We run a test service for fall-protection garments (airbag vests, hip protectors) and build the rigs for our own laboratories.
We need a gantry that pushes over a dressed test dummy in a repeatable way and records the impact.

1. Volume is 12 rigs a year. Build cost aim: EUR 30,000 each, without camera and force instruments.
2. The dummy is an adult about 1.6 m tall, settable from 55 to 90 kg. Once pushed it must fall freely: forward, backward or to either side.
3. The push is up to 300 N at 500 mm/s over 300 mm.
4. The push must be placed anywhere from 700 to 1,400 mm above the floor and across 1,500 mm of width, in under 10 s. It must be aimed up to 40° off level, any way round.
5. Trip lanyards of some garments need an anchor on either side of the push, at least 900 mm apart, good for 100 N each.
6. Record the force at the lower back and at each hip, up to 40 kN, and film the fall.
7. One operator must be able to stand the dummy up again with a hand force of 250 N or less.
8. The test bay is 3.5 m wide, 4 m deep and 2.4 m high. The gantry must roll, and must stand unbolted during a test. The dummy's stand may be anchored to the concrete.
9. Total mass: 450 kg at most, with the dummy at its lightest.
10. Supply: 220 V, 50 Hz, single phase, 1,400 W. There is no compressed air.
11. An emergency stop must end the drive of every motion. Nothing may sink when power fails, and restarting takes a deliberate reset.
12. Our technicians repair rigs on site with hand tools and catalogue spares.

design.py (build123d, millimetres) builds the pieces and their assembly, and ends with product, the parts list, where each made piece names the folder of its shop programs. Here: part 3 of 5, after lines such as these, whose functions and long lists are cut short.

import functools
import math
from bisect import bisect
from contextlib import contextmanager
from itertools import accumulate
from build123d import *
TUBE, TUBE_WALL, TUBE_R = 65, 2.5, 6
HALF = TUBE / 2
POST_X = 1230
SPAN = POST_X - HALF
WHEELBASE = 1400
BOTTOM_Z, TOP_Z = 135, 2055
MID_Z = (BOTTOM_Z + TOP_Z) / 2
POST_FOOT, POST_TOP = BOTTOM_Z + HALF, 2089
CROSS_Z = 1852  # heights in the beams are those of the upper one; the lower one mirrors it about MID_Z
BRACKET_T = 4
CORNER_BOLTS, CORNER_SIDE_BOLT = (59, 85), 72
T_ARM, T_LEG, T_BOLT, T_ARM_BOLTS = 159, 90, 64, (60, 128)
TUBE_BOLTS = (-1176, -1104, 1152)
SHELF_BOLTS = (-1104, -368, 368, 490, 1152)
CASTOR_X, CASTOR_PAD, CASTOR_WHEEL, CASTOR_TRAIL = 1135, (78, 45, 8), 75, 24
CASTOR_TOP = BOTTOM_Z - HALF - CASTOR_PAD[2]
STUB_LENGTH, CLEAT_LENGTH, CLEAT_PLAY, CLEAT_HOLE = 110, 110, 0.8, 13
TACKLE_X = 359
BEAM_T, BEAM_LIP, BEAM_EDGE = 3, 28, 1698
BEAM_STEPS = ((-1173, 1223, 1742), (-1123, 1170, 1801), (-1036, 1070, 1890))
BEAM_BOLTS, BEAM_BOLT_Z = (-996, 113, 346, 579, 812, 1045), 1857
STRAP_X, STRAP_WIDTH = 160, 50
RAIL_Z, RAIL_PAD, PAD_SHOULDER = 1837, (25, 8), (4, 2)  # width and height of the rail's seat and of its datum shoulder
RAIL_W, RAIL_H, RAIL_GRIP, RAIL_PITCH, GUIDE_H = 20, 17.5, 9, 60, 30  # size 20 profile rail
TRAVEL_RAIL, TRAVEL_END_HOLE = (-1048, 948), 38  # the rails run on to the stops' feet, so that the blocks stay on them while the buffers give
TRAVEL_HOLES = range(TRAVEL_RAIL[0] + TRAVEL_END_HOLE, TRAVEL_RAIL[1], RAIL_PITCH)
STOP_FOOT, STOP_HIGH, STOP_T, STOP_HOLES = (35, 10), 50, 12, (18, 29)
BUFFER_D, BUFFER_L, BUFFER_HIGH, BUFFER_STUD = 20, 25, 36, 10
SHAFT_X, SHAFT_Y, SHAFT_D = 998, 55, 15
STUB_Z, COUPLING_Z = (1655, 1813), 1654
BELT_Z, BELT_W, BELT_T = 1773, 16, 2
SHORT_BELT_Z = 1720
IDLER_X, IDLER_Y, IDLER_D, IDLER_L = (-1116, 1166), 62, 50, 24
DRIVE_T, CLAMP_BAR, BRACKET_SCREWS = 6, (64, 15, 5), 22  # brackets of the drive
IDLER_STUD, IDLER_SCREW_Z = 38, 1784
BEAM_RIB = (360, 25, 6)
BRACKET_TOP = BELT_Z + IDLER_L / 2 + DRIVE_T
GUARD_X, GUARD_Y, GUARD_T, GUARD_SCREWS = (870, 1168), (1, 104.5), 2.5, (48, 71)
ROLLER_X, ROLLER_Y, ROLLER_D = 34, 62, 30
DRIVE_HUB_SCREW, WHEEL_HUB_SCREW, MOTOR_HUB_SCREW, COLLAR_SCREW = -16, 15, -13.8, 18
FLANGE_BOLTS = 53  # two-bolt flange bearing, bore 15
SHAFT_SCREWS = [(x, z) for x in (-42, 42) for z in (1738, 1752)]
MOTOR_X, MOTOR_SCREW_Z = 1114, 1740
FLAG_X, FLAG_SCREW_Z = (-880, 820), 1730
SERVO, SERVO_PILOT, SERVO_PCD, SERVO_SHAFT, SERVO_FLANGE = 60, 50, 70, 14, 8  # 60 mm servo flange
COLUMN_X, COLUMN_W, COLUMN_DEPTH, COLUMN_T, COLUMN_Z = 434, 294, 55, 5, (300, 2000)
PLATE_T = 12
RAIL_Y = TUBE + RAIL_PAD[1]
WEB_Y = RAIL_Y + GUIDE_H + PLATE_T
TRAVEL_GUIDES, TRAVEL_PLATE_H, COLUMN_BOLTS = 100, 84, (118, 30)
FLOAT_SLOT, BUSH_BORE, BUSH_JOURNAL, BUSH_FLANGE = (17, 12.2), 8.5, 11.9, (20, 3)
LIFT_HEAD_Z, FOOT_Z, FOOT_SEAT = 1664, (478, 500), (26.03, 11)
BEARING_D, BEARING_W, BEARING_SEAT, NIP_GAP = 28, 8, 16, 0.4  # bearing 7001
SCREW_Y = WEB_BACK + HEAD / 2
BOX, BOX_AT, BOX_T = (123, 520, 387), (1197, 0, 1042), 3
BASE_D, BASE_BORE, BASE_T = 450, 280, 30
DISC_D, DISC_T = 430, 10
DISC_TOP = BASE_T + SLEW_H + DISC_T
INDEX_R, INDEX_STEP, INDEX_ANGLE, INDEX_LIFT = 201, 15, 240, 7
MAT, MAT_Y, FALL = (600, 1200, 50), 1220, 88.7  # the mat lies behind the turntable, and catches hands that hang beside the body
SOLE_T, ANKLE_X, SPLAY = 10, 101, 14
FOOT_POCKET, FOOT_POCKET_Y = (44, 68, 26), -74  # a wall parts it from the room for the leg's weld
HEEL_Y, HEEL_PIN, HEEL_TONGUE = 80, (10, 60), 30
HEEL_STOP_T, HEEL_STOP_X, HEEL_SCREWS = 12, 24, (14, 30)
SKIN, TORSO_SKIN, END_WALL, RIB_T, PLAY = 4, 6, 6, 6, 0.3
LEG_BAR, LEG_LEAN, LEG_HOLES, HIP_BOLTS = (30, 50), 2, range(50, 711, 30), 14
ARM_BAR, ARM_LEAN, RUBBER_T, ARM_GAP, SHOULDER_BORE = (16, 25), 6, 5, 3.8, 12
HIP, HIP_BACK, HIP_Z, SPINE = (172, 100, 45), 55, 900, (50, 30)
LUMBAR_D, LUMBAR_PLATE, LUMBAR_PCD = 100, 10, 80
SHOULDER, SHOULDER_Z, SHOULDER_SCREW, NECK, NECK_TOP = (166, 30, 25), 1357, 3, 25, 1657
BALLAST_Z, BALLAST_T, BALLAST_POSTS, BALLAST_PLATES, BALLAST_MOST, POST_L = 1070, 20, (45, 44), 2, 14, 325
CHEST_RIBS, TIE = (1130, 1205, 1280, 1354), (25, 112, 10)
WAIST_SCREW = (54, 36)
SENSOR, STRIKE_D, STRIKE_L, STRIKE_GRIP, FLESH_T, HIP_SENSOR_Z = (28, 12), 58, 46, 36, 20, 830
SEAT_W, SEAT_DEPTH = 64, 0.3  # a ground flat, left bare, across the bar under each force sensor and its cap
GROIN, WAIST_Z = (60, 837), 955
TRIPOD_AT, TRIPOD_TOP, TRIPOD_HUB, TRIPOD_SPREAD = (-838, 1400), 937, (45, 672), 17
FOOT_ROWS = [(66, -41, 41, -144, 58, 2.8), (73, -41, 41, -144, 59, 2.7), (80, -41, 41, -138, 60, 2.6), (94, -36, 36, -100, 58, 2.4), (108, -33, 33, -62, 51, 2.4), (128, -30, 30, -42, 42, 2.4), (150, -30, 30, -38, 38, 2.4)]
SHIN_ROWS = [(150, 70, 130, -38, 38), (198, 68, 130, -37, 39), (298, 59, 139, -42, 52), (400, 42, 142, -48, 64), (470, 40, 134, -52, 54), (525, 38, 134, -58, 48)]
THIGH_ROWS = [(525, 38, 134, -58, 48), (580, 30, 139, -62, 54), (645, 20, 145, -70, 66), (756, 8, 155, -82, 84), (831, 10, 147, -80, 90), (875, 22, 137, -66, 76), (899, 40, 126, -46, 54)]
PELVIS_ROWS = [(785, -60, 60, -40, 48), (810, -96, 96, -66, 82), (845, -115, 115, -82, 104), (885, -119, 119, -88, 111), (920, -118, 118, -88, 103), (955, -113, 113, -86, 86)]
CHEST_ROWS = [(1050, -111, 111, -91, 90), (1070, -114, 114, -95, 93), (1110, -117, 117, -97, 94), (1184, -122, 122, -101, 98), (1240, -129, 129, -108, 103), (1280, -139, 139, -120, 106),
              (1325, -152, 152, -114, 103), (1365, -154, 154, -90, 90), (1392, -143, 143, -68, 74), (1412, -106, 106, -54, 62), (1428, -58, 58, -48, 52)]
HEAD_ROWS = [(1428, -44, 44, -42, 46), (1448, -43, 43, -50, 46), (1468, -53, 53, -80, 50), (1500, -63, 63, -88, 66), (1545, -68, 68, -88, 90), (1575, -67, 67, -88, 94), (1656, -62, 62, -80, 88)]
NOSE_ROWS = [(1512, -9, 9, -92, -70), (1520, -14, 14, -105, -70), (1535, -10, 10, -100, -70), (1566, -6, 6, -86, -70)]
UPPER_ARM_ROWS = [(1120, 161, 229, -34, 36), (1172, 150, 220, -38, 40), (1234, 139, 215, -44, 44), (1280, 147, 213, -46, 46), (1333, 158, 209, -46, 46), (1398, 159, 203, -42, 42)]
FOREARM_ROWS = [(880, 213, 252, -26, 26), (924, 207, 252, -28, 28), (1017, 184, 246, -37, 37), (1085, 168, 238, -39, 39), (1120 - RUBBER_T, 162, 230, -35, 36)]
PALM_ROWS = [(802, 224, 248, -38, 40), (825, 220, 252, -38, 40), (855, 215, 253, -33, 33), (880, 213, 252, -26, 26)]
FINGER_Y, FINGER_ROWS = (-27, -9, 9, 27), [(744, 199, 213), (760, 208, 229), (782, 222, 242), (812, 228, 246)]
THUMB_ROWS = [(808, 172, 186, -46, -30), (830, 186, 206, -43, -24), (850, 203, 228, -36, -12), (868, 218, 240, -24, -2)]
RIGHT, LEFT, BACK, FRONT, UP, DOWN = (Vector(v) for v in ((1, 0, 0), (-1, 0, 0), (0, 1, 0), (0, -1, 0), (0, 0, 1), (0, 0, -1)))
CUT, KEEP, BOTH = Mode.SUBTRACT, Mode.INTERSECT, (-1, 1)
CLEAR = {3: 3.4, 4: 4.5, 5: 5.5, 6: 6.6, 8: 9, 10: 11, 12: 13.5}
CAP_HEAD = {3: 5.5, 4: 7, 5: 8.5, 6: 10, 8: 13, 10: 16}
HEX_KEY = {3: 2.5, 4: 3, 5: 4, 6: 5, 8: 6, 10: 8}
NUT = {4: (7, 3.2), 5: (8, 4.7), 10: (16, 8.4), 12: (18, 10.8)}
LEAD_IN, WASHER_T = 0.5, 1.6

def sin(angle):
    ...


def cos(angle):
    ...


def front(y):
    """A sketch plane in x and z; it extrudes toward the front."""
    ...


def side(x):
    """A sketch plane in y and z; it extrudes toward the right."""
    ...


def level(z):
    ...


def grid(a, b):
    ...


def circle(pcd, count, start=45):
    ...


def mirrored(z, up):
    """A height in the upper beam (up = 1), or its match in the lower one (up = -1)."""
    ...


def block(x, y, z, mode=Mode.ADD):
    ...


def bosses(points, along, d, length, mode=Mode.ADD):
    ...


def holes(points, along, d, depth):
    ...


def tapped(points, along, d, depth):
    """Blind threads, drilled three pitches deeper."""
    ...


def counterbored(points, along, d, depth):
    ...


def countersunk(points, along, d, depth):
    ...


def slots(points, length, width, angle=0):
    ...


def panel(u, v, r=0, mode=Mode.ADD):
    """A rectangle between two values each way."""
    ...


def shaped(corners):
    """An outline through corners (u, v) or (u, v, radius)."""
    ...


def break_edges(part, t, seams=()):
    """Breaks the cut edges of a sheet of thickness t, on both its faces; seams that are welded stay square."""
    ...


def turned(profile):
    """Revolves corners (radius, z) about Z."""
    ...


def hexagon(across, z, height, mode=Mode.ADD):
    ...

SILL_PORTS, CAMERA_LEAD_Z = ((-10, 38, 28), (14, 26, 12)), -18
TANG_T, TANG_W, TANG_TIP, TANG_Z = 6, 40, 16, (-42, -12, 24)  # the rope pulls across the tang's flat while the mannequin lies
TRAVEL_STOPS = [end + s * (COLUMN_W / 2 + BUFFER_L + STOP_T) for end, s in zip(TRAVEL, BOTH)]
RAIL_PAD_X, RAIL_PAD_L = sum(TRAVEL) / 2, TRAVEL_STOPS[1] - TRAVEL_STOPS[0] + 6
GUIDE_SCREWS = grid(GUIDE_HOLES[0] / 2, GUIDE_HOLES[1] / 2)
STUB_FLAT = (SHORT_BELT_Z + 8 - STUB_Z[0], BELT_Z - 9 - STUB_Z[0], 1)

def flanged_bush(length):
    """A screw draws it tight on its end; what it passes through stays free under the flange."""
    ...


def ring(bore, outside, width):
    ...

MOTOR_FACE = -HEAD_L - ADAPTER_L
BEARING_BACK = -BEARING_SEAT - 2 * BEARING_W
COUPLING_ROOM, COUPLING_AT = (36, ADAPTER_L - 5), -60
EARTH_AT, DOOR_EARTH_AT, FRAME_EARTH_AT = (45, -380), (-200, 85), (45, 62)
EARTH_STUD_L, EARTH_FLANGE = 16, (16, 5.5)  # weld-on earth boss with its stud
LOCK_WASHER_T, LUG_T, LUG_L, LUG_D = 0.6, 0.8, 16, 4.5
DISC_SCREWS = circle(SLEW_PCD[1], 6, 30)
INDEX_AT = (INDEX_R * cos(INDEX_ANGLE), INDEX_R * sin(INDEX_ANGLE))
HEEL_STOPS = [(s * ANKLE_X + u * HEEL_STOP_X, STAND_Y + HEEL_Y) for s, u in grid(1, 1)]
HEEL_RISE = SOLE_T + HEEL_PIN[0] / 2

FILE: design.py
def make_top_disc(brushed=True):
    with BuildPart() as part:
        bosses([(0, 0, 0)], UP, DISC_D, DISC_T)
        countersunk([(x, y, DISC_T) for x, y in DISC_SCREWS], DOWN, 6, DISC_T)
        countersunk([(x, y + d, 0) for x, y in HEEL_STOPS for d in HEEL_SCREWS], UP, 6, DISC_T)
        holes([(*INDEX_AT, 0)], UP, 12, DISC_T)
        if brushed:
            break_edges(part, DISC_T)
    return part.part


def make_index_body():
    with BuildPart() as part:
        turned([(3.05, -22), (6, -22), (6, 0), (3.05, 0)])
        hexagon(14, 0, 5)
        holes([(0, 0, 0)], UP, 6.1, 5)
    return part.part


def make_index_pin():
    tip = BASE_T - DISC_TOP - INDEX_LIFT + 1
    with BuildPart() as part:
        turned([(0, tip), (2.5, tip), (3, tip + 0.5), (3, 5), (7, 5), (6, 12), (11, 15), (11, 21, 3), (0, 22)])
    return part.part


def make_heel_stop():
    """The heel pin drops into its flared notch. The high rear wall keeps the pin in a backward fall; in any other it lifts out."""
    r, z = HEEL_PIN[0] / 2 + 0.3, HEEL_RISE
    with BuildPart() as part:
        with BuildSketch(side(-HEEL_STOP_T / 2)):
            add(shaped([(-18, 0), (38, 0), (38, z + 3, 3), (22, z + 18, 3), (11, z + 18, 2), (r, z + 9), (r, z), (-r, z), (-11, z + 4, 2), (-15, z + 4, 2), (-18, z - 5)]))
            with Locations((0, z)):
                Circle(r, mode=CUT)
        extrude(amount=HEEL_STOP_T)
        tapped([(0, y, 0) for y in HEEL_SCREWS], UP, 6, 12)
    return part.part


def make_landing_mat():
    with BuildPart() as part:
        Box(*MAT, align=(Align.CENTER, Align.CENTER, Align.MIN))
        fillet(part.edges().filter_by(Axis.Z), 30)
        fillet(part.edges().group_by(Axis.Z)[-1], 8)
    return part.part


def make_heel_pin():
    with BuildPart() as part:
        Cylinder(HEEL_PIN[0] / 2, HEEL_PIN[1])
    return part.part


def make_sole():
    """The right one, about its ankle; the left is the same plate turned over."""
    outline = [(-34, 36, 16), (-41, -60, 60), (-26, -142, 20), (26, -142, 20), (41, -60, 60), (34, 46, 16)]
    with BuildPart() as part:
        with BuildSketch(level(-SOLE_T / 2)):
            with Locations(Rot(0, 0, SPLAY)):
                add(shaped(outline))
            panel((-HEEL_TONGUE / 2, HEEL_TONGUE / 2), (0, HEEL_Y))
        extrude(amount=SOLE_T)
    return part.part


LEG_FOOT = DISC_TOP + SOLE_T
LEG_AXIS = Plane((ANKLE_X, 0, LEG_FOOT), x_dir=(cos(LEG_LEAN), 0, sin(LEG_LEAN)), z_dir=(-sin(LEG_LEAN), 0, cos(LEG_LEAN)))
LEG_L = (HIP_Z - LEG_FOOT) / cos(LEG_LEAN)
HIP_X = ANKLE_X - LEG_L * sin(LEG_LEAN)
HIP_STATION = (HIP_SENSOR_Z - LEG_FOOT) / cos(LEG_LEAN)
HIP_SEAT = Plane(LEG_AXIS.from_local_coords((LEG_BAR[0] / 2 - SEAT_DEPTH, 0, HIP_STATION)), x_dir=LEG_AXIS.z_dir, z_dir=LEG_AXIS.x_dir)
SACRUM_SEAT = Plane((0, HIP_BACK - SEAT_DEPTH, HIP_Z + HIP[2] / 2), x_dir=DOWN, z_dir=BACK)
ARM_OUT = Vector(cos(ARM_LEAN), 0, sin(ARM_LEAN))
ARM_AXIS = Plane(Vector(SHOULDER[0], 0, SHOULDER_Z) + ARM_OUT * (ARM_GAP + ARM_BAR[0] / 2), x_dir=ARM_OUT, z_dir=(-sin(ARM_LEAN), 0, cos(ARM_LEAN)))
ARM_ENDS, ARM_SCREWS, ARM_SCREW_SEAT = (-515, 15), (-26, -497), ARM_BAR[1] / 2 + 6


def make_leg_bar():
    """Both ends are mitred to the leg's lean; the row of holes lightens it."""
    half, deep = LEG_BAR[0] / 2, LEG_BAR[1] / 2
    rise = half * sin(LEG_LEAN) / cos(LEG_LEAN)
    with BuildPart() as part:
        with BuildSketch(front(0)):
            add(shaped([(-half, rise), (half, -rise), (half, LEG_L - rise), (-half, LEG_L + rise)]))
        extrude(amount=deep, both=True)
        holes([(0, -deep, z) for z in LEG_HOLES], BACK, 18, 2 * deep)
        tapped([(0, s * HIP_BOLTS, LEG_L) for s in BOTH], (-sin(LEG_LEAN), 0, -cos(LEG_LEAN)), 10, 23)
        block((half - SEAT_DEPTH, half), (-deep, deep), (HIP_STATION - SEAT_W / 2, HIP_STATION + SEAT_W / 2), CUT)
        tapped([(half - SEAT_DEPTH, 0, HIP_STATION)], LEFT, 8, 16)
    return part.part


LOGGER, LOGGER_SCREWS = (64, 40, 26), 38
HIP_FRONT, HIP_TOP = HIP_BACK - HIP[1], HIP_Z + HIP[2]


def make_hip_block():
    wide, _, high = HIP
    with BuildPart() as part:
        block((-wide / 2, wide / 2), (HIP_FRONT, HIP_BACK), (0, high))
        counterbored([(x, y, high) for x, y in grid(HIP_X, HIP_BOLTS)], DOWN, 10, high)
        counterbored([(x, y, 0) for x, y in circle(LUMBAR_PCD, 4)], UP, 8, high)
        tapped([(x, y, high) for x, y in grid(*WAIST_SCREW)], DOWN, 5, 11)
        block((-SEAT_W / 2, SEAT_W / 2), (HIP_BACK - SEAT_DEPTH, HIP_BACK), (0, high), CUT)
        tapped([(0, HIP_BACK - SEAT_DEPTH, high / 2)], FRONT, 8, 16)
        tapped([(s * LOGGER_SCREWS, HIP_FRONT, high / 2) for s in BOTH], BACK, 4, 9)
    return part.part


SHELF_HALF, SHELF_T, SHELF_R = (103, 84), 10, 68
SPINE_Z = (BALLAST_Z - SHELF_T, SHOULDER_Z - SHOULDER[2] / 2)
LUMBAR_Z, SHOULDER_TOP = (HIP_TOP + LUMBAR_PLATE, SPINE_Z[0] - LUMBAR_PLATE), SHOULDER_Z + SHOULDER[2] / 2


def make_lumbar():
    """Bends 1 degree under 17 N m, so that hips and chest land each on its own, and the spine is spared."""
    with BuildPart() as part:
        bosses([(0, 0, LUMBAR_Z[0])], UP, LUMBAR_D, LUMBAR_Z[1] - LUMBAR_Z[0])
    return part.part


def make_lumbar_plate():
    with BuildPart() as part:
        bosses([(0, 0, 0)], UP, LUMBAR_D, LUMBAR_PLATE)
        holes([(x, y, 0) for x, y in circle(LUMBAR_PCD, 4)], UP, 8, LUMBAR_PLATE)
    return part.part


def make_spine():
    """Enters the shelf half way, so that the weld below lies inside the shelf's slot."""
    with BuildPart() as part:
        block((-SPINE[0] / 2, SPINE[0] / 2), (-SPINE[1] / 2, SPINE[1] / 2), (SPINE_Z[0] + SHELF_T / 2, SPINE_Z[1]))
    return part.part


def make_ballast_shelf():
    with BuildPart() as part:
        with BuildSketch():
            RectangleRounded(2 * SHELF_HALF[0], 2 * SHELF_HALF[1], SHELF_R)
            Rectangle(SPINE[0] + 0.1, SPINE[1] + 0.1, mode=CUT)
        extrude(amount=-SHELF_T)
        countersunk([(x, y, 0) for x, y in circle(LUMBAR_PCD, 4)], DOWN, 8, SHELF_T)
        holes([(x, y, 0) for x, y in grid(*BALLAST_POSTS)], DOWN, 10, SHELF_T)
        for s in BOTH:
            tapped([(0, s * SHELF_HALF[1], -SHELF_T / 2)], (0, -s, 0), 5, 11.5)
    return part.part


def make_ballast_plate():
    """1.8 kg. One plate brings the mannequin to 50 kg; fourteen in front of the spine and fourteen behind bring it to 100."""
    with BuildPart() as part:
        with BuildSketch():
            RectangleRounded(2 * SHELF_HALF[0], 2 * SHELF_HALF[1], SHELF_R)
            panel((-SHELF_HALF[0], SHELF_HALF[0]), (-SHELF_HALF[1], SPINE[1] / 2 + 2), mode=CUT)
        extrude(amount=BALLAST_T)
        holes([(s * BALLAST_POSTS[0], BALLAST_POSTS[1], 0) for s in BOTH], UP, CLEAR[10], BALLAST_T)
    return part.part


def make_ballast_tie():
    """Ties the tops of a front and a rear post to the shoulder bar, so that the stacks are held at both ends."""
    with BuildPart() as part:
        Box(*TIE, align=(Align.CENTER, Align.CENTER, Align.MIN))
        holes([(0, 0, 0)], UP, CLEAR[8], TIE[2])
        holes([(0, s * BALLAST_POSTS[1], 0) for s in BOTH], UP, CLEAR[10], TIE[2])
    return part.part


def make_shoulder_bar():
    (half, deep, high), lean = SHOULDER, SHOULDER[2] / 2 * sin(ARM_LEAN) / cos(ARM_LEAN)
    with BuildPart() as part:
        with BuildSketch(front(0)):
            add(shaped([(-half - lean, -high / 2), (half + lean, -high / 2), (half - lean, high / 2), (lean - half, high / 2)]))
        extrude(amount=deep / 2, both=True)
        for s in BOTH:
            tapped([(s * half, 0, 0)], (-s * cos(ARM_LEAN), 0, -sin(ARM_LEAN)), 8, 16)
        tapped([(s * BALLAST_POSTS[0], 0, high / 2) for s in BOTH], DOWN, 8, 17)
        holes([(0, -deep / 2, SHOULDER_SCREW)], BACK, 5, deep)
    return part.part


NECK_SCREW_Z, EYE_SHANK = 1445, 20.5


def make_neck_post():
    """Runs up through the head to the lifting eye."""
    with BuildPart() as part:
        block((-NECK / 2, NECK / 2), (-NECK / 2, NECK / 2), (SHOULDER_TOP, NECK_TOP))
        holes([(0, -NECK / 2, NECK_SCREW_Z)], BACK, 5, NECK)
        tapped([(0, 0, NECK_TOP)], DOWN, 12, 25)
    return part.part


def make_lifting_eye():
    with BuildPart() as part:
        turned([(0, -EYE_SHANK), (6, -EYE_SHANK), (6, 0), (15, 0), (15, 4), (8, 10), (0, 10)])
        with Locations(Plane((0, 0, 26.5), z_dir=RIGHT)):
            Torus(20.5, 5.5)
    return part.part


def make_arm_bar():
    """Of acetal, so that the hand can be driven 100 mm aside and spring back."""
    half, deep = ARM_BAR[0] / 2, ARM_BAR[1] / 2
    with BuildPart() as part:
        block((-half, half), (-deep, deep), ARM_ENDS)
        holes([(-half, 0, 0)], RIGHT, SHOULDER_BORE, 2 * half)
        holes([(0, -deep, z) for z in ARM_SCREWS], BACK, 5, 2 * deep)
    return part.part


SHOULDER_BUSH_L = ARM_GAP + ARM_BAR[0]


def make_shoulder_bush():
    """Its length sets the squeeze of the friction washer."""
    return flanged_bush(SHOULDER_BUSH_L)


def make_friction_washer():
    return ring(SHOULDER_BORE, ARM_BAR[1], RUBBER_T)


ELBOW_Z = FOREARM_ROWS[-1][0]
ELBOW_X = ARM_AXIS.origin.X + (ARM_AXIS.origin.Z - ELBOW_Z - RUBBER_T / 2) * sin(ARM_LEAN) / cos(ARM_LEAN)


def make_elbow_ring():
    """Lets the elbow give as the arm bar bends; the origin is on the bar's axis."""
    _, inner, outer, *_ = FOREARM_ROWS[-1]
    with BuildPart() as part:
        with BuildSketch():
            with Locations(((inner + outer) / 2 - ELBOW_X, 0)):
                Circle((outer - inner) / 2 - 1)
            Rectangle(ARM_BAR[0] + 1, ARM_BAR[1] + 0.2, mode=CUT)
        extrude(amount=RUBBER_T)
    return part.part


def make_force_sensor():
    with BuildPart() as part:
        with BuildSketch():
            RectangleRounded(SENSOR[0], SENSOR[0], 2)
        extrude(amount=SENSOR[1])
        bosses([(SENSOR[0] / 2, 0, SENSOR[1] / 2)], RIGHT, 7, 8)
        holes([(0, 0, 0)], UP, 8.4, SENSOR[1])
    return part.part


SENSOR_POCKET, SENSOR_SLOT = (30, 3.5), 9


def make_strike_cap():
    """A force shunt. Its rim and the sensor in its pocket bear on the same ground seat under the screw's preload; the rim is eleven times the stiffer,
    so the sensor's 5 kN read as 60 kN on the cap, and no fall overloads it. Rim and pocket floor are ground; each cap is lapped to its sensor and calibrated in place."""
    r, c = STRIKE_D / 2, LEAD_IN
    with BuildPart() as part:
        turned([(4.5, 0), (r - c, 0), (r, c), (r, STRIKE_L - c), (r - c, STRIKE_L), (7.25, STRIKE_L), (7.25, STRIKE_GRIP), (4.5, STRIKE_GRIP)])
        with BuildSketch():
            RectangleRounded(SENSOR_POCKET[0], SENSOR_POCKET[0], SENSOR_POCKET[1])
            panel((0, STRIKE_D), (-SENSOR_SLOT / 2, SENSOR_SLOT / 2))
        extrude(amount=SENSOR[1], mode=CUT)
    return part.part


def make_flesh_pad():
    """The soft tissue over the bone; it stands proud of the shell, and lands first."""
    return ring(20, STRIKE_D, FLESH_T)


def make_logger():
    wide, high, deep = LOGGER
    with BuildPart() as part:
        with BuildSketch():
            RectangleRounded(wide, high, 3)
        extrude(amount=deep)
        block((-LOGGER_SCREWS - 6, LOGGER_SCREWS + 6), (-8, 8), (0, 3))
        holes([(s * LOGGER_SCREWS, 0, 0) for s in BOTH], UP, CLEAR[4], 3)
        bosses([(14, 0, deep)], UP, 10, 2)  # switch
        with BuildSketch(level(deep)):
            slots([(-12, 0)], 8.4, 2.6)  # USB-C socket for charging
        extrude(amount=-6.5, mode=CUT)
    return part.part


def section(x, y0, y1, z0, z1, n, mid, slope, side):
    """The outline across X at x: y0 to y1 wide at height mid, z0 to z1 high. n: 2 an ellipse, 3 full, 6 nearly square; (above, below) if they differ. Both halves lean in from mid by slope, the draft."""
    y, half, edges = (y0 + y1) / 2, (y1 - y0) / 2, []
    for high, power in zip((z1 - mid, z0 - mid), n if isinstance(n, tuple) else (n, n)):
        if abs(high) < 1e-6:
            edges.append(Edge.make_line((x, y1, mid), (x, y0, mid)))
            continue
        lean = min(slope * abs(high), 0.6 * half)
        turns = [k * math.pi / 400 for k in range(401)]
        rise = [abs(math.sin(t)) ** (2 / power) if 0 < k < 400 else 0 for k, t in enumerate(turns)]
        fine = [Vector(x, y + (half - lean * r) * math.copysign(abs(math.cos(t)) ** (2 / power), math.cos(t)), mid + high * r) for t, r in zip(turns, rise)]
        run = [0, *accumulate((b - a).length for a, b in zip(fine, fine[1:]))]
        spots = [(bisect(run, s := run[-1] * k / 12) - 1, s) for k in range(1, 12)]
        points = [fine[0], *(fine[i] + (fine[i + 1] - fine[i]) * ((s - run[i]) / (run[i + 1] - run[i])) for i, s in spots), fine[-1]]
        ways = [Vector(0, -lean, way * high).normalized() * (run[-1] / 12) for way in (1, -1)]
        edges.append(Edge.make_spline(points, ways, parameters=list(range(13)), scale=False))
    return Wire([edges[side < 0], Edge.make_line((x, y0, mid), (x, y1, mid))] if side else edges)


def rounded(s, depth, how):
    """Rows that close the end s over depth: a "dome", a barrel about "y" or "z" (which narrows at its tip, for draft), or "flat" with an edge of that radius."""
    x, y0, y1, z0, z1, n, mid = s
    y, out = (y0 + y1) / 2, []
    for f in (0.12, 0.2, 0.3, 0.4, 0.5, 0.6, 0.7, 0.8, 0.87, 0.93, 0.97, 0.99, 1):
        fy, fz = {"dome": (f, f), "y": (1, f), "z": (f, 1 - (1 - f) ** 4 * 1.3), "flat": (1, 1)}[how]
        edge = abs(depth) * (1 - f) * (how == "flat")
        out.append((x + depth * (1 - math.sqrt(1 - f * f)), y + (y0 - y) * fy + edge, y + (y1 - y) * fy - edge, mid + (z0 - mid) * fz + edge, mid + (z1 - mid) * fz - edge, n, mid))
    return out

def even(rows):
    """Rows at even steps, on curves that pass through the given ones and never overshoot them: a loft through uneven sections bulges."""
    flat = [(*r[:5], *(r[5] if isinstance(r[5], tuple) else (r[5], r[5])), r[6]) for r in rows]
    steps = [math.hypot(b[0] - a[0], max(abs(v - u) for u, v in zip(a[1:5], b[1:5]))) for a, b in zip(flat, flat[1:])]
    rates = [[(v - u) / h for u, v in zip(a, b)] for a, b, h in zip(flat, flat[1:], steps)]
    slopes = [rates[0], *([2 * p * q / (p + q) if p * q > 0 else 0 for p, q in zip(a, b)] for a, b in zip(rates, rates[1:])), rates[-1]]
    out, count = [], min(max(round(sum(steps) / 15), 20), 40)
    for i in range(count):
        s, k = i * sum(steps) / (count - 1), 0
        while k < len(steps) - 1 and s > steps[k]:
            s, k = s - steps[k], k + 1
        t, h = s / steps[k], steps[k]
        r = [(1 + 2 * t) * (1 - t) ** 2 * a + t * (1 - t) ** 2 * h * p + t * t * (3 - 2 * t) * b + t * t * (t - 1) * h * q for a, b, p, q in zip(flat[k], flat[k + 1], slopes[k], slopes[k + 1])]
        out.append((*r[:5], (r[5], r[6]), r[7]))
    return out


def laid(rows, wall, start, end, past):
    rows = [(*r[:5], r[5] if len(r) > 5 else 2.5, r[6] if len(r) > 6 else (r[3] + r[4]) / 2) for r in rows]
    if wall:
        slope = lambda k, i: (rows[min(k + 1, len(rows) - 1)][i] - rows[max(k - 1, 0)][i]) / (rows[min(k + 1, len(rows) - 1)][0] - rows[max(k - 1, 0)][0])
        rows = [(r[0], *(r[i] + wall * math.hypot(1, slope(k, i)) * (1 if i % 2 else -1) for i in range(1, 5)), *r[5:]) for k, r in enumerate(rows)]
    for way, how in ((1, start), (-1, end)):
        first, rest = (rows[0], rows[1:]) if way > 0 else (rows[-1], rows[-2::-1])
        first = (first[0] + way * (wall if how else -past * bool(wall)), *first[1:])
        rows = ((rounded(first, way * max(how[0] - wall, 1), how[1]) if how else [first]) + rest)[::way]
    return even(rows)


def body(rows, wall=0.0, start=None, end=None, side=0, past=1.0, draft=1.5, at=Plane.XY):
    """A smooth solid along X through rows (x, y0, y1, z0, z1, n, mid); n and mid may be left off; mid = z0 (a flat bottom) is for solid bodies with square or dome ends only.
    start, end: (depth, "dome", "y", "z" or "flat") closes that end inside the first or last x, round or with an edge radius, and the next row lies further in than depth; None cuts it square and leaves it open.
    With wall: the room inside, which runs past an open end. side: 1 or -1 gives only what lies above or below mid; a room then reaches 1 past it, so that a half shell is the one less the other. at: where X, Y and Z lie."""
    rows = [(*r[:6], r[6] - side * bool(wall)) for r in laid(rows, wall, start, end, past)]
    near = [(rows[max(k - 1, 0)], rows[min(k + 1, len(rows) - 1)]) for k in range(len(rows))]
    steep = [min(math.hypot(1, max(abs(b[1] - a[1]), abs(b[2] - a[2])) / (b[0] - a[0])), 4) for a, b in near]
    return Solid.make_loft([at * section(*r, math.tan(math.radians(draft)) * s, side) for r, s in zip(rows, steep)])


UPRIGHT = Plane((0, 0, 0), x_dir=UP, z_dir=BACK)


def skin(rows, wall=0.0, fullness=2.3, at=UPRIGHT, **ends):
    """A limb's outer shape through its rows, or with wall the room inside it."""
    return body([(*r[:5], r[5] if len(r) > 5 else fullness) for r in rows], wall, draft=0, at=at, **ends)


def slab(low, high):
    return Solid.make_box(800, 800, high - low, Plane((-400, -400, low)))


def socket(axis, size, ends):
    """The way for a bar of the skeleton; size: its two sides."""
    with Locations(axis.offset(sum(ends) / 2)):
        Box(size[0] + 2 * PLAY, size[1] + 2 * PLAY, ends[1] - ends[0], mode=CUT)


def groin(shift):
    """All that lies above the right groin's 45 degree plane, moved up by shift."""
    x, z = GROIN
    return Solid.extrude(front(300) * shaped([(x - 200, z - 200 + shift), (x + 200, z + 200 + shift), (x - 200, z + 200 + shift)]).face(), FRONT * 600)


def thigh_room(shift):
    """All that lies below both groins."""
    x, z = GROIN
    apex = z - x + shift
    return Solid.extrude(front(300) * shaped([(0, apex), (200, apex + 200), (200, 700), (-200, 700), (-200, apex + 200)]).face(), FRONT * 600)


@functools.cache
def make_right_foot():
    at = Pos(ANKLE_X, 0, 0) * Rot(0, 0, SPLAY) * UPRIGHT.location
    with BuildPart() as part:
        add(skin(FOOT_ROWS, at=Plane(at)))
        socket(LEG_AXIS, LEG_BAR, (-5, 100))
        with Locations(LEG_AXIS):  # room for the weld
            Box(LEG_BAR[0] + 12, LEG_BAR[1] + 12, 16, mode=CUT)
        with Locations(Pos(ANKLE_X, 0, LEG_FOOT) * Rot(0, 0, SPLAY) * Pos(0, FOOT_POCKET_Y, 0)):
            Box(*FOOT_POCKET, mode=CUT)
    return part.part


@functools.cache
def make_right_shin():
    with BuildPart() as part:
        add(skin(SHIN_ROWS))
        add(skin(SHIN_ROWS, SKIN) & slab(SHIN_ROWS[0][0] + END_WALL, SHIN_ROWS[-1][0] - END_WALL), mode=CUT)
        socket(LEG_AXIS, LEG_BAR, (0, LEG_L))
    return part.part


@functools.cache
def make_right_thigh():
    with BuildPart() as part:
        add(skin(THIGH_ROWS))
        add(groin(0), mode=CUT)
        add((skin(THIGH_ROWS, SKIN) & slab(THIGH_ROWS[0][0] + END_WALL, THIGH_ROWS[-1][0] - END_WALL)) - groin(-END_WALL), mode=CUT)
        socket(LEG_AXIS, LEG_BAR, (0, LEG_L + 20))
        holes([HIP_SEAT.origin], HIP_SEAT.z_dir, STRIKE_D + 2, 100)
        holes([HIP_SEAT.from_local_coords((0, 0, 3))], HIP_SEAT.x_dir, 8, 80)  # the hip sensor's lead
    return part.part


@functools.cache
def make_pelvis():
    """Four ribs lead a blow on the shell into the hip block; the logger is reached through the window in its front."""
    with BuildPart() as part:
        add(skin(PELVIS_ROWS, fullness=2.8))
        add(thigh_room(0), mode=CUT)
        room = (skin(PELVIS_ROWS, TORSO_SKIN, 2.8) & slab(PELVIS_ROWS[0][0] + 20, WAIST_Z + 1)) - thigh_room(END_WALL)
        for x, y in [(s * x, y) for s in BOTH for x, y in ((40, HIP_BACK + PLAY), (55, HIP_FRONT - PLAY - 80))]:
            room -= Solid.make_box(RIB_T, 80, HIP[2], Plane((x - RIB_T / 2, y, HIP_Z)))
        add(room, mode=CUT)
        for turn in (0, 180):  # slotted, so that it drops over both leaning bars, and notched for the hip sensors' leads
            with Locations(Rot(0, 0, turn) * Pos(HIP_X + 1.5, 0, HIP_Z - 50)):
                Box(LEG_BAR[0] + 5, LEG_BAR[1] + 2 * PLAY, 100, mode=CUT)
                Box(LEG_BAR[0] + 20, 8, 100, mode=CUT)
        holes([SACRUM_SEAT.origin], BACK, STRIKE_D + 2, 100)
        with BuildSketch(front(HIP_FRONT)):
            panel((-LOGGER_SCREWS - 8, LOGGER_SCREWS + 8), (HIP_Z, HIP_TOP), 6)
        extrude(amount=100, mode=CUT)
    return part.part


@functools.cache
def make_waist_half():
    """The front half of the pelvis's lid, with its collar round the lumbar; the back half is the same piece turned round."""
    rim, screws = PELVIS_ROWS[-1], [Vector(s * WAIST_SCREW[0], -WAIST_SCREW[1], HIP_TOP) for s in BOTH]
    with BuildPart() as part:
        add(skin([(WAIST_Z, *rim[1:]), (WAIST_Z + SKIN, *rim[1:])], fullness=2.8))
        bosses([(0, 0, WAIST_Z)], UP, LUMBAR_D + 6 + 2 * SKIN, 12)
        holes([(0, 0, WAIST_Z)], UP, LUMBAR_D + 6, 12)
        bosses(screws, UP, 16, WAIST_Z + 1 - HIP_TOP)
        block((-200, 200), (-PLAY, 200), (900, 1100), CUT)
        holes(screws, UP, CLEAR[5], 30)
        holes([p + UP * 11 for p in screws], UP, 10, 30)
    return part.part


CHEST_SEATS = ((SHOULDER[1] / 2, SHOULDER_Z + SHOULDER_SCREW), (SHELF_HALF[1], BALLAST_Z - SHELF_T / 2))


def chest_half(way):
    """way: -1 for the front, 1 for the back. Two screws hold it to shoulder bar and shelf; hoop ribs brace it on the ballast and the shoulder bar."""
    with BuildPart() as part:
        add(skin(CHEST_ROWS, fullness=2.7))
        room = skin(CHEST_ROWS, TORSO_SKIN, 2.7) & slab(CHEST_ROWS[0][0] + TORSO_SKIN, CHEST_ROWS[-1][0] - 2 * END_WALL)
        add(room - [slab(z, z + RIB_T) for z in CHEST_RIBS], mode=CUT)
        with BuildSketch(level(SPINE_Z[0] - PLAY)):
            RectangleRounded(2 * (SHELF_HALF[0] + PLAY), 2 * (SHELF_HALF[1] + PLAY), SHELF_R + PLAY)
        extrude(amount=SHELF_T + BALLAST_MOST * BALLAST_T + 2 * PLAY, mode=CUT)
        for (y, z), length in zip(CHEST_SEATS, (75, 5)):
            bosses([(0, way * y, z)], (0, way, 0), 18, length)
        block((-200, 200), (way * PLAY, -way * 200), (1000, 1500), CUT)
        holes([(0, 0, CHEST_ROWS[0][0])], UP, LUMBAR_D + 6, TORSO_SKIN + 1)
        socket(level(0), (NECK + 1, NECK + 1), (1400, 1440))
        block((-200, 200), (-SHOULDER[1] / 2, SHOULDER[1] / 2), (SPINE_Z[1] - PLAY, SHOULDER_TOP + PLAY), CUT)
        for s in BOTH:  # posts and nuts
            block((s * BALLAST_POSTS[0] - 12, s * BALLAST_POSTS[0] + 12), (-TIE[1] / 2, TIE[1] / 2), (CHEST_RIBS[-1], CHEST_RIBS[-1] + RIB_T), CUT)
        for y, z in CHEST_SEATS:
            holes([(0, way * y, z)], (0, way, 0), CLEAR[5], 150)
            holes([(0, way * (y + 6), z)], (0, way, 0), 10.5, 150)
    return part.part


@functools.cache
def make_chest_front():
    return chest_half(-1)


@functools.cache
def make_chest_back():
    return chest_half(1)


@functools.cache
def make_head():
    crown = dict(end=(66, "dome"))
    with BuildPart() as part:
        add(skin(HEAD_ROWS, **crown) & slab(HEAD_ROWS[0][0] + PLAY, 1700))
        add(skin(NOSE_ROWS, fullness=2))
        add(skin(HEAD_ROWS, TORSO_SKIN, **crown) & slab(NECK_SCREW_Z + 20, NECK_TOP - 15), mode=CUT)
        socket(level(0), (NECK, NECK), (1400, NECK_TOP))
        holes([(0, 0, NECK_SCREW_Z)], BACK, CLEAR[5], 100)
        holes([(0, NECK / 2 + 7, NECK_SCREW_Z)], BACK, 10.5, 100)
    return part.part


def arm_screw(z):
    """The way for the screw that holds a shell to the arm bar."""
    holes([ARM_AXIS.from_local_coords((0, 0, z))], BACK, CLEAR[5], 60)
    holes([ARM_AXIS.from_local_coords((0, ARM_SCREW_SEAT, z))], BACK, 10.5, 60)


@functools.cache
def make_right_upper_arm():
    crown = dict(end=(30, "dome"))
    with BuildPart() as part:
        add(skin(UPPER_ARM_ROWS, **crown))
        add(skin(UPPER_ARM_ROWS[:-1], SKIN) & slab(UPPER_ARM_ROWS[0][0] + END_WALL, 1320), mode=CUT)
        socket(ARM_AXIS, ARM_BAR, (ARM_ENDS[0], ARM_ENDS[1] + PLAY))
        holes([ARM_AXIS.origin - ARM_OUT * ARM_BAR[0] / 2], -ARM_OUT, 42, 50)  # it turns round the shoulder bar's end
        holes([ARM_AXIS.origin], ARM_OUT, BUSH_FLANGE[0] + 1, 50)
        arm_screw(ARM_SCREWS[0])
    return part.part


@functools.cache
def make_right_forearm():
    with BuildPart() as part:
        add(skin(FOREARM_ROWS))
        add(skin(FOREARM_ROWS, SKIN) & slab(FOREARM_ROWS[1][0] + 15, FOREARM_ROWS[-1][0] - END_WALL), mode=CUT)
        socket(ARM_AXIS, ARM_BAR, ARM_ENDS)
    return part.part


@functools.cache
def make_right_hand():
    with BuildPart() as part:
        add(skin(PALM_ROWS, fullness=3))
        for y in FINGER_Y:
            add(skin([(*row, y - 8, y + 8) for row in FINGER_ROWS], start=(7, "dome")))
        add(skin(THUMB_ROWS, start=(7, "dome")))
        socket(ARM_AXIS, ARM_BAR, (ARM_ENDS[0] - 1, 0))
        arm_screw(ARM_SCREWS[1])
    return part.part


def make_left_foot():
    return mirror(make_right_foot(), Plane.YZ)


def make_left_shin():
    return mirror(make_right_shin(), Plane.YZ)


def make_left_thigh():
    return mirror(make_right_thigh(), Plane.YZ)


def make_left_upper_arm():
    return mirror(make_right_upper_arm(), Plane.YZ)


def make_left_forearm():
    return mirror(make_right_forearm(), Plane.YZ)


def make_left_hand():
    return mirror(make_right_hand(), Plane.YZ)


# ---------------------------------------------------------------- camera

def make_tripod():
    (reach, hub), top = TRIPOD_HUB, TRIPOD_TOP
    leg = (hub - 8) / cos(TRIPOD_SPREAD)
    with BuildPart() as part:
        turned([(0, 610), (10, 610), (10, 702), (14, 706), (14, 742), (10, 746), (10, top - 38), (16, top - 28), (17, top - 9), (24, top - 7), (24, top), (3.175, top), (3.175, top + 5), (0, top + 5)])
        bosses([(0, 0, hub - 10)], UP, 32, 20)
        for angle in (0, 90, 270):
            out = Vector(cos(angle), sin(angle))
            down = out * sin(TRIPOD_SPREAD) + DOWN * cos(TRIPOD_SPREAD)
            pivot = out * reach + UP * hub
            bosses([UP * hub], out, 16, reach + 14)
            for start, end, d in ((-14, 460, 21), (460, 485, 14), (485, leg - 50, 8), (leg - 50, leg - 12, 21), (leg - 12, leg, 12)):
                bosses([pivot + down * start], down, d, end - start)
            with Locations(pivot + down * leg):
                Sphere(8)
        bosses([(232, 0, 32)], LEFT, 10, 22)  # the foot's wing screw
        with Locations(Pos(206, 0, 28) * Rot(0, 30, 0)):
            Box(30, 6, 20)
    return part.part


def make_camera():
    with BuildPart() as part:
        block((-7, 19), (-22, 22), (0, 68))
        fillet(part.edges().filter_by(Axis.Y).group_by(Axis.Z)[-1], 3)
        holes([(0, 0, 0)], UP, 6.35, 7)  # 1/4-20 tripod thread
        holes([(19, 0, 43)], LEFT, 25.4, 6)  # C-mount
    return part.part


def make_lens():
    with BuildPart() as part:
        turned([(0, -4), (12.7, -4), (12.7, 0), (14, 0), (14, 8), (12, 8), (12, 42), (14, 42), (14, 50), (11, 50), (10, 46), (0, 47)])
    return part.part


# ---------------------------------------------------------------- fasteners

def make_cap_screw(d, length):
    with BuildPart() as part:
        turned([(0, -length), (d / 2, -length), (d / 2, 0), (CAP_HEAD[d] / 2, 0), (CAP_HEAD[d] / 2, d), (0, d)])
        hexagon(HEX_KEY[d], 0.45 * d, d, CUT)
    return part.part


def make_button_screw(d, length):
    r, high = {3: 5.7, 4: 7.6, 5: 9.5, 6: 10.5, 8: 14}[d] / 2, 0.55 * d
    with BuildPart() as part:
        turned([(0, -length), (d / 2, -length), (d / 2, 0), (r, 0), (r, 0.15 * high), (0.8 * r, 0.6 * high), (0.45 * r, high), (0, high)])
        hexagon(0.6 * d, 0.1 * d, d, CUT)
    return part.part


def make_countersunk_screw(d, length):
    with BuildPart() as part:
        turned([(0, -length), (d / 2, -length), (d / 2, -0.62 * d), (1.12 * d, 0), (0, 0)])
        hexagon(0.6 * d, -0.4 * d, d, CUT)
    return part.part


def make_set_screw(d, length):
    with BuildPart() as part:
        bosses([(0, 0, 0)], DOWN, d, length)
        hexagon(d / 2, -0.4 * d, d, CUT)
    return part.part


def make_earth_stud():
    with BuildPart() as part:
        bosses([(0, 0, 0)], UP, *EARTH_FLANGE)
        bosses([(0, 0, 0)], UP, 5, EARTH_STUD_L)
    return part.part


def make_ballast_post():
    with BuildPart() as part:
        bosses([(0, 0, 0)], DOWN, 10, POST_L)
    return part.part


def make_nut(d):
    across, high = NUT[d]
    with BuildPart() as part:
        hexagon(across, 0, high)
        holes([(0, 0, 0)], UP, d, high)
    return part.part


def make_flange_nut():
    with BuildPart() as part:
        turned([(0, 0), (8.9, 0), (8.9, 1.2), (6.4, 2.4), (0, 2.4)])
        hexagon(13, 0, 8)
        holes([(0, 0, 0)], UP, 8, 8)
    return part.part


def make_washer():
    return ring(8.4, 16, WASHER_T)


def make_clinch_nut():
    with BuildPart() as part:
        turned([(2, -0.9), (2.7, -0.9), (2.7, 0), (3.95, 0), (3.95, 2), (2, 2)])
    return part.part


def make_standoff(d):
    return ring(d, {3: 4.2, 4: 7.1}[d], 8)


# ---------------------------------------------------------------- putting it together
# Screws in the drives, on moving parts and in the mannequin are set with medium threadlocker

places, bodies, joins, order, lugs_at = {}, {"frame": []}, [], [], []
benches = [order]
HERE = Location()


def on(point, way, x=None):
    """A place whose Z points along way."""
    return Location(Plane(point, x_dir=x, z_dir=way))


def along(at, way):
    return (at * Pos(way)).position - at.position


def copy_of(name, moving, where):
    places.setdefault(name, []).append(where)
    bodies.setdefault(moving, []).append(f"{name}-{len(places[name])}")
    return bodies[moving][-1]


def step(copies, way, travel, **words):
    move = {"from": [round(v, 6) for v in way], "travel": travel} if way is not None else {}
    benches[-1].append({"put": copies, **move, **words})
    return copies if len(copies) > 1 else copies[0]


def fit(name, moving, where, way=None, travel=60, **words):
    """One step of the order: a copy, or a list of copies, of a piece on the body that it moves with."""
    return step([copy_of(name, moving, w) for w in (where if isinstance(where, list) else [where])], way, travel, **words)


def fit_unit(parts, way=None, travel=60):
    """The fixed and moving parts of a bought unit, each as name, body and place."""
    return step([copy_of(*part) for part in parts], way, travel)


def fasten(name, moving, points, way, at=HERE, sunk=0):
    """Screws, nuts or washers that bear at the points and come from way; sunk: how deep their seat lies."""
    length = int(name.rpartition("x")[2]) if "x" in name else 14
    return fit(name, moving, [at * on(p, way) for p in points], along(at, way), length + sunk + 4)


def bolt(points, way, under_head, at=HERE, under_nut=0, beside=None):
    """Bolts through a tube, each in its crush sleeve, with a sheet under the head or under the nut.
    In a corner, sleeves and nuts are brought in behind the tube from beside it."""
    def from_behind(name, depth, side, travel):
        spots = [at * on(Vector(p) - way * depth, -way) for p in points]
        if beside is None:
            return fit(name, "frame", spots, along(at, side), travel)
        return fit(name, "frame", spots, path=[[round(v, 3) for v in along(at, move)] for move in (side * travel, beside * 150)])

    from_behind("Crush sleeve", 0 if under_nut else under_head + TUBE_WALL, way if under_nut else -way, TUBE + 5)
    fasten("Button screw M8x80", "frame", points, way, at)
    from_behind("Flange nut", under_head + TUBE + under_nut, -way, 24)


def earth_lugs(at, turns, moving="frame"):
    """The place is the bare face that they are drawn against. Each lug is noted with the way that its wire leaves."""
    fasten("Lock washer", moving, [(0, 0, 0)], UP, at)
    for k, turn in enumerate(turns):
        lug = at * Pos(0, 0, LOCK_WASHER_T + k * LUG_T) * Rot(0, 0, turn)
        fit("Earth lug", moving, lug, along(at, UP), 14)
        lugs_at.append([(lug * Pos(x, 0, LUG_D / 2)).position for x in (LUG_L, LUG_L + 12)])
    fasten("Nut M5", moving, [(0, 0, LOCK_WASHER_T + len(turns) * LUG_T)], UP, at)


def earth_stud(at, turns, moving="frame"):
    fasten("Button screw M5x12", moving, [(0, 0, -BOX_T)], DOWN, at)
    earth_lugs(at, turns, moving)


def join(kind, first, *others):
    joins.extend([first, other, kind] for other in others)
    return others[0]


@contextmanager
def aside(name, way=None, travel=60, /, **words):
    """What is fitted inside is built on the bench first, and goes on as one."""
    benches.append([])
    yield
    steps = benches.pop()
    order.append({"group": name, "steps": steps})
    step([f"@{name}"], way, travel, **words)


def castor_pad(member, x, y):
    with aside(f"castor pad {len(places.get('Castor pad', ())) + 1}", DOWN):
        pad = fit("Castor pad", "frame", Pos(x, y, CASTOR_TOP))
        join("weld", pad, fit("Nut M12", "frame", Pos(x, y, CASTOR_TOP + CASTOR_PAD[2]), UP))
    join("weld", member, pad)


def side_frame(s, way):
    hand, x = ("Left", "Right")[s > 0], s * POST_X
    inward = Pos(s * SPAN, HALF, BOTTOM_Z) * Rot(0, 0, 90 + s * 90)
    with aside(f"{hand.lower()} side", way, 150):  # MIG fillet and flare welds
        sill = fit(f"{hand} sill", "frame", Pos(x, 0, BOTTOM_Z))
        posts = fit(f"{hand} post", "frame", Pos(x, HALF, 0), UP), fit(f"{hand} rear post", "frame", Pos(x, HALF + WHEELBASE, 0), UP)
        join("weld", sill, *posts)
        join("weld", fit("Side tube", "frame", Pos(x, TUBE, TOP_Z), UP, 100), *posts)
        stub = join("weld", sill, fit("Castor stub", "frame", Pos(0, WHEELBASE, 0) * inward, LEFT * s))
        castor_pad(stub, s * CASTOR_X, HALF + WHEELBASE)
        join("weld", sill, fit("Cleat", "frame", inward, LEFT * s))
        if s > 0:
            join("weld", posts[0], fit("Earth stud", "frame", FRAME_EARTH, FRONT, 20))
    for member in posts:
        plugs.append((member, Pos(x, HALF + WHEELBASE * (member != posts[0]), POST_TOP), UP))
    plugs.append((sill, on((x, WHEELBASE + TUBE, BOTTOM_Z), BACK, RIGHT), BACK))
    plugs.append((stub, on((s * (SPAN - STUB_LENGTH), WHEELBASE + HALF, BOTTOM_Z), LEFT * s, UP), LEFT * s))


def corner(name, at, arm, tube_bolt):
    fit(name, "frame", at, along(at, FRONT), 90)
    bolt([(0, -BRACKET_T, -d) for d in CORNER_BOLTS] + [(arm * (POST_X - abs(tube_bolt)), -BRACKET_T, 0)], FRONT, BRACKET_T, at, beside=RIGHT * arm)
    bolt([(-arm * (HALF + BRACKET_T), HALF, -CORNER_SIDE_BOLT)], LEFT * arm, BRACKET_T, at)


plugs = []
FRAME_EARTH = on((BOX_AT[0] + FRAME_EARTH_AT[0], 0, BOX_AT[2] + FRAME_EARTH_AT[1]), FRONT, DOWN)


def build_frame():
    side_frame(-1, None)
    with aside("bottom tube", RIGHT, 150):
        bottom = fit("Bottom tube", "frame", Pos(0, HALF, BOTTOM_Z))
        for s in BOTH:
            castor_pad(bottom, s * CASTOR_X, HALF)
    side_frame(1, RIGHT)
    for x, y, d in SILL_PORTS:  # through the sill's open end
        join("press", "Right sill-1", fit(f"Grommet {d}", "frame", on((POST_X + x, y, BOTTOM_Z + HALF - TUBE_WALL), DOWN), path=[[0, 0, -8], [0, -100, 0]]))
    join("press", "Right sill-1", fit("Grommet 12", "frame", on((SPAN + TUBE_WALL, SILL_PORTS[1][1], BOTTOM_Z + CAMERA_LEAD_Z), RIGHT), path=[[8, 0, 0], [0, -100, 0]]))
    join("press", "Bottom tube-1", fit("Grommet 12", "frame", on((TRIPOD_AT[0], TUBE, BOTTOM_Z + CAMERA_LEAD_Z), BACK), BACK, 10))
    fit("Top tube", "frame", Pos(0, HALF, TOP_Z), UP, 100)
    fit("Rear top tube", "frame", Pos(0, HALF + WHEELBASE, TOP_Z), UP, 100)
    for face in (HERE, Pos(0, WHEELBASE + TUBE, 0) * Rot(0, 0, 180)):
        corner("Left corner", face * Pos(-POST_X, 0, TOP_Z), 1, TUBE_BOLTS[0])
        corner("Right corner", face * Pos(POST_X, 0, TOP_Z), -1, TUBE_BOLTS[2])
    corner("Right corner", Pos(-POST_X, 0, BOTTOM_Z) * Rot(0, 180, 0), -1, TUBE_BOLTS[0])
    tackle = Pos(TACKLE_X, WHEELBASE + TUBE, TOP_Z)
    fit("Tackle", "frame", tackle, BACK)
    bolt([(0, TANG_T, 0)], BACK, TANG_T, tackle)
    for name in ("Left shelf", "Right shelf"):
        fit(name, "frame", Pos(0, 0, BOTTOM_Z), FRONT, 100)
    bolt([(x, TUBE, BOTTOM_Z) for x in SHELF_BOLTS], BACK, 0, under_nut=2)
    for member, at, way in plugs:
        join("press", member, fit("Tube plug", "frame", at, way, 30))
    for x in (-CASTOR_X, CASTOR_X):
        for y in (HALF, HALF + WHEELBASE):
            # The castors swivel and roll; they stand locked, as part of the frame
            fit_unit([("Castor fork", "frame", Pos(x, y, CASTOR_TOP)), ("Castor wheel", "frame", on((x, y + CASTOR_TRAIL, CASTOR_WHEEL / 2), RIGHT))], DOWN, 40)


def end_stop(moving, at, screw):
    """A stop with its rubber buffer; X of the place points along the travel."""
    fit("Stop", moving, at, along(at, UP))
    fasten(screw, moving, [(x, 0, STOP_FOOT[1]) for x in STOP_HOLES], UP, at)
    return fit("Buffer", moving, at * on((STOP_T, 0, BUFFER_HIGH), RIGHT), along(at, RIGHT), BUFFER_STUD + 4)


def servo_unit(name, fixed, turning, at):
    return fit_unit([(name, fixed, at), (f"{name} shaft", turning, at)], along(at, DOWN), 40)


wheels, named = [], {}


def build_beam(up):
    which = ("lower", "upper")[up > 0]
    out = UP * up

    def at(x, y, z, way=1):
        return Pos(x, y, mirrored(z, up)) * Rot(0, 90 - way * up * 90, 0)

    def web_screws(length, points):
        fasten(f"Button screw M5x{length}", "frame", [(x, -BEAM_T, mirrored(z, up)) for x, z in points], FRONT)

    def clamp_to_web(x, z, t=DRIVE_T):
        fit("Clamp bar", "frame", on((x, t, mirrored(z, up)), BACK, RIGHT), BACK, 110)
        web_screws(BEAM_T + t + CLAMP_BAR[2], [(x + s * BRACKET_SCREWS, z) for s in BOTH])

    rollers = []

    def wheel(name, x, y, way):
        turning = f"{which} {name.lower()} {len(rollers) + 1}"
        copies = fit_unit([(f"{name} sleeve", "frame", at(x, y, BELT_Z)), (name, turning, at(x, y, BELT_Z))], BACK, 70)
        fasten("Button screw M6x30", "frame", [at(x, y, BELT_Z + way * IDLER_L / 2).position], out * way)
        rollers.append((turning, copies[1], at(x, y, BELT_Z).position, way < 0))

    with aside(f"{which} beam", path=[[0, 0, 20], [0, -150, 0]]):
        beam = fit(f"{which.title()} beam", "frame", HERE)
        *ends, ledge = BEAM_STEPS[1]
        join("weld", beam, *fit("Beam rib", "frame", [at(x - s * BEAM_RIB[0] / 2, 0, ledge) for x, s in zip(ends, BOTH)], BACK))  # stitch welds
        if up < 0:
            join("weld", beam, fit("Beam strap", "frame", Pos(STRAP_X, 0, 0), FRONT))
        fit("Shaft bracket", "frame", at(SHAFT_X, 0, BEAM_EDGE), BACK)
        web_screws(10, [(SHAFT_X + x, z) for x, z in SHAFT_SCREWS])
        for s in BOTH:
            wheel("Back roller", SHAFT_X + s * ROLLER_X, ROLLER_Y, -1)
        seats = [at(SHAFT_X, SHAFT_Y, BEAM_EDGE, -1), at(SHAFT_X, SHAFT_Y, BRACKET_TOP)]
        for bearing in seats:
            fit_unit([("Flange housing", "frame", bearing), ("Flange insert", "line shaft", bearing)], along(bearing, UP), 30)
            fasten("Cap screw M6x12", "frame", [(s * FLANGE_BOLTS / 2, 0, 6) for s in BOTH], UP, bearing)
        drive = fit("Drive pulley", "line shaft", at(SHAFT_X, SHAFT_Y, BELT_Z), BACK, 70)
        hubs = [BELT_Z + DRIVE_HUB_SCREW]
        if up > 0:
            named["wheel"] = fit("Reduction pulley", "line shaft", at(SHAFT_X, SHAFT_Y, SHORT_BELT_Z), BACK, 100)
            hubs.append(SHORT_BELT_Z + WHEEL_HUB_SCREW)
            fit("Motor bracket", "frame", Pos(MOTOR_X, 0, BEAM_EDGE), BACK)
            clamp_to_web(MOTOR_X, MOTOR_SCREW_Z)
            motor = Pos(MOTOR_X, SHAFT_Y, BEAM_EDGE)
            named["travel motor"] = servo_unit("Servo", "frame", "travel motor", motor)
            fasten("Cap screw M5x14", "frame", [(x, y, -SERVO_FLANGE) for x, y in circle(SERVO_PCD, 4)], DOWN, motor)
            fit("Motor pulley", "travel motor", Pos(MOTOR_X, SHAFT_Y, SHORT_BELT_Z), UP, 35)
            fasten("Set screw M4x6", "travel motor", [(MOTOR_X, SHAFT_Y + SERVO_SHAFT / 2 + 5, SHORT_BELT_Z + MOTOR_HUB_SCREW)], BACK)
            fit("Short belt", "frame", Pos(0, 0, SHORT_BELT_Z), in_place="threaded")
            for x in FLAG_X:
                fit("Flag", "frame", Pos(x, 0, BEAM_EDGE), BACK)
                clamp_to_web(x, FLAG_SCREW_Z, BRACKET_T)
        fit("Stub shaft", "line shaft", at(SHAFT_X, SHAFT_Y, STUB_Z[0]), out, 175)
        fasten("Set screw M5x8", "line shaft", [at(SHAFT_X, SHAFT_Y + SHAFT_D / 2 - STUB_FLAT[2] + 8, z).position for z in hubs], BACK)
        fasten("Set screw M4x4", "line shaft", [(bearing * Pos(0, SHAFT_D / 2 + 4, COLLAR_SCREW)).position for bearing in seats], BACK)
        for x, end in zip(IDLER_X, BOTH):
            fit("Idler bracket", "frame", at(x - end * IDLER_STUD, 0, BELT_Z), BACK)
            clamp_to_web(x - end * IDLER_STUD, IDLER_SCREW_Z)
            wheel("End idler", x, IDLER_Y, 1)
        fit("Nip guard", "frame", Pos(IDLER_X[0], IDLER_Y, mirrored(BELT_Z, up)), path=[[10, 0, 0], [0, 80, 0]])
        fasten("Button screw M6x30", "frame", [at(IDLER_X[0] + k * IDLER_STUD, IDLER_Y, BELT_Z + IDLER_L / 2).position for k in (1, 2)], out)
        band = fit("Long belt", "frame", Pos(0, 0, mirrored(BELT_Z, up)), in_place="threaded")
        fit(f"{which.title()} guard", "frame", HERE, BACK, 110)
        fasten("Button screw M4x8", "frame", [at(SHAFT_X + s * GUARD_SCREWS[0], GUARD_SCREWS[1], BRACKET_TOP + GUARD_T).position for s in BOTH], out)
        with aside(f"{which} cross tube", BACK, 130):  # stitch welds
            join("weld", fit(f"{which.title()} cross tube", "frame", Pos(0, HALF, mirrored(CROSS_Z, up))), fit("Rail pad", "frame", at(RAIL_PAD_X, TUBE, RAIL_Z), BACK))
        slots_at = [Vector(x, -BEAM_T, mirrored(BEAM_BOLT_Z, up)) for x in BEAM_BOLTS]
        fasten("Washer M8", "frame", slots_at, FRONT)  # they also keep the bolts' tips 2 clear of the guide blocks
        bolt([p + FRONT * WASHER_T for p in slots_at], FRONT, BEAM_T + WASHER_T)
    wheels.extend((*roller, drive, band) for roller in rollers)
    for s in BOTH:
        bracket = Pos(s * POST_X, 0, mirrored(CROSS_Z, up)) * Rot(0, 90 + s * 90, 0)
        fit("T bracket", "frame", bracket, FRONT)
        bolt([(0, -BRACKET_T, v * T_BOLT) for v in BOTH] + [(d, -BRACKET_T, 0) for d in T_ARM_BOLTS], FRONT, BRACKET_T, bracket)


def build_travel():
    build_beam(-1)
    lower = fit("Line coupling", "line shaft", Pos(SHAFT_X, SHAFT_Y, mirrored(COUPLING_Z, -1)), UP, 25)
    shaft = fit("Line shaft", "line shaft", Pos(SHAFT_X, SHAFT_Y, MID_Z), UP, 25)
    upper = fit("Line coupling", "line shaft", Pos(SHAFT_X, SHAFT_Y, COUPLING_Z), UP, 25)
    build_beam(1)
    join("clamp", lower, shaft, "Stub shaft-1")
    join("clamp", upper, shaft, "Stub shaft-2")
    for up in (1, -1):
        track = on((0, RAIL_Y, mirrored(RAIL_Z, up)), BACK, RIGHT)
        fit("Travel rail", "frame", track, BACK)
        fasten("Cap screw M5x16", "frame", [(x, 0, RAIL_GRIP) for x in TRAVEL_HOLES], UP, track)
        for s in BOTH:
            x = COLUMN_X + s * TRAVEL_GUIDES
            fit("Guide block", "column", track * Pos(x, 0, 0), RIGHT, TRAVEL_RAIL[1] - x + 45)
        plate = track * Pos(COLUMN_X, 0, GUIDE_H)
        fit("Travel plate", "column", plate, BACK)
        fasten("Cap screw M5x12", "column", [(s * TRAVEL_GUIDES + x, y, PLATE_T - 5.5) for s in BOTH for x, y in GUIDE_SCREWS], UP, plate)
        named["travel buffers"] = [end_stop("frame", track * Pos(x, 0, 0) * Rot(0, 0, 90 + s * 90), "Cap screw M5x16") for x, s in zip(TRAVEL_STOPS, BOTH)]


def drive_head(at, fixed, turning, screw, motor, turn):
    """Bearings, locknut, coupling, adapter and servo, on a ball screw that is already in its bearing block."""
    back = along(at, DOWN)
    for k in (1, 2):
        seat_at = at * Pos(0, 0, -BEARING_SEAT - k * BEARING_W)
        fit_unit([("Thrust bearing outer", fixed, seat_at), ("Thrust bearing inner", turning, seat_at)], back, 50)
    fit("Locknut", turning, at * on((0, 0, BEARING_BACK), DOWN), back, 35)
    fit("Motor adapter", fixed, at, back, 70)
    clamp = fit("Servo coupling", turning, at * Pos(0, 0, COUPLING_AT) * Rot(0, 0, 180), back, 60)
    copies = servo_unit(motor, fixed, turning, at * Pos(0, 0, MOTOR_FACE) * Rot(0, 0, turn))
    fasten("Cap screw M5x75", fixed, [(x, y, MOTOR_FACE - SERVO_FLANGE) for x, y in circle(SERVO_PCD, 4)], DOWN, at)
    join("clamp", clamp, screw, copies[1])
    return copies


COLUMN = Pos(COLUMN_X, 0, 0)
WEB = Pos(COLUMN_X, WEB_Y, 0)
LIFT_HEAD = Pos(COLUMN_X, SCREW_Y, LIFT_HEAD_Z) * Rot(0, 180, 0)
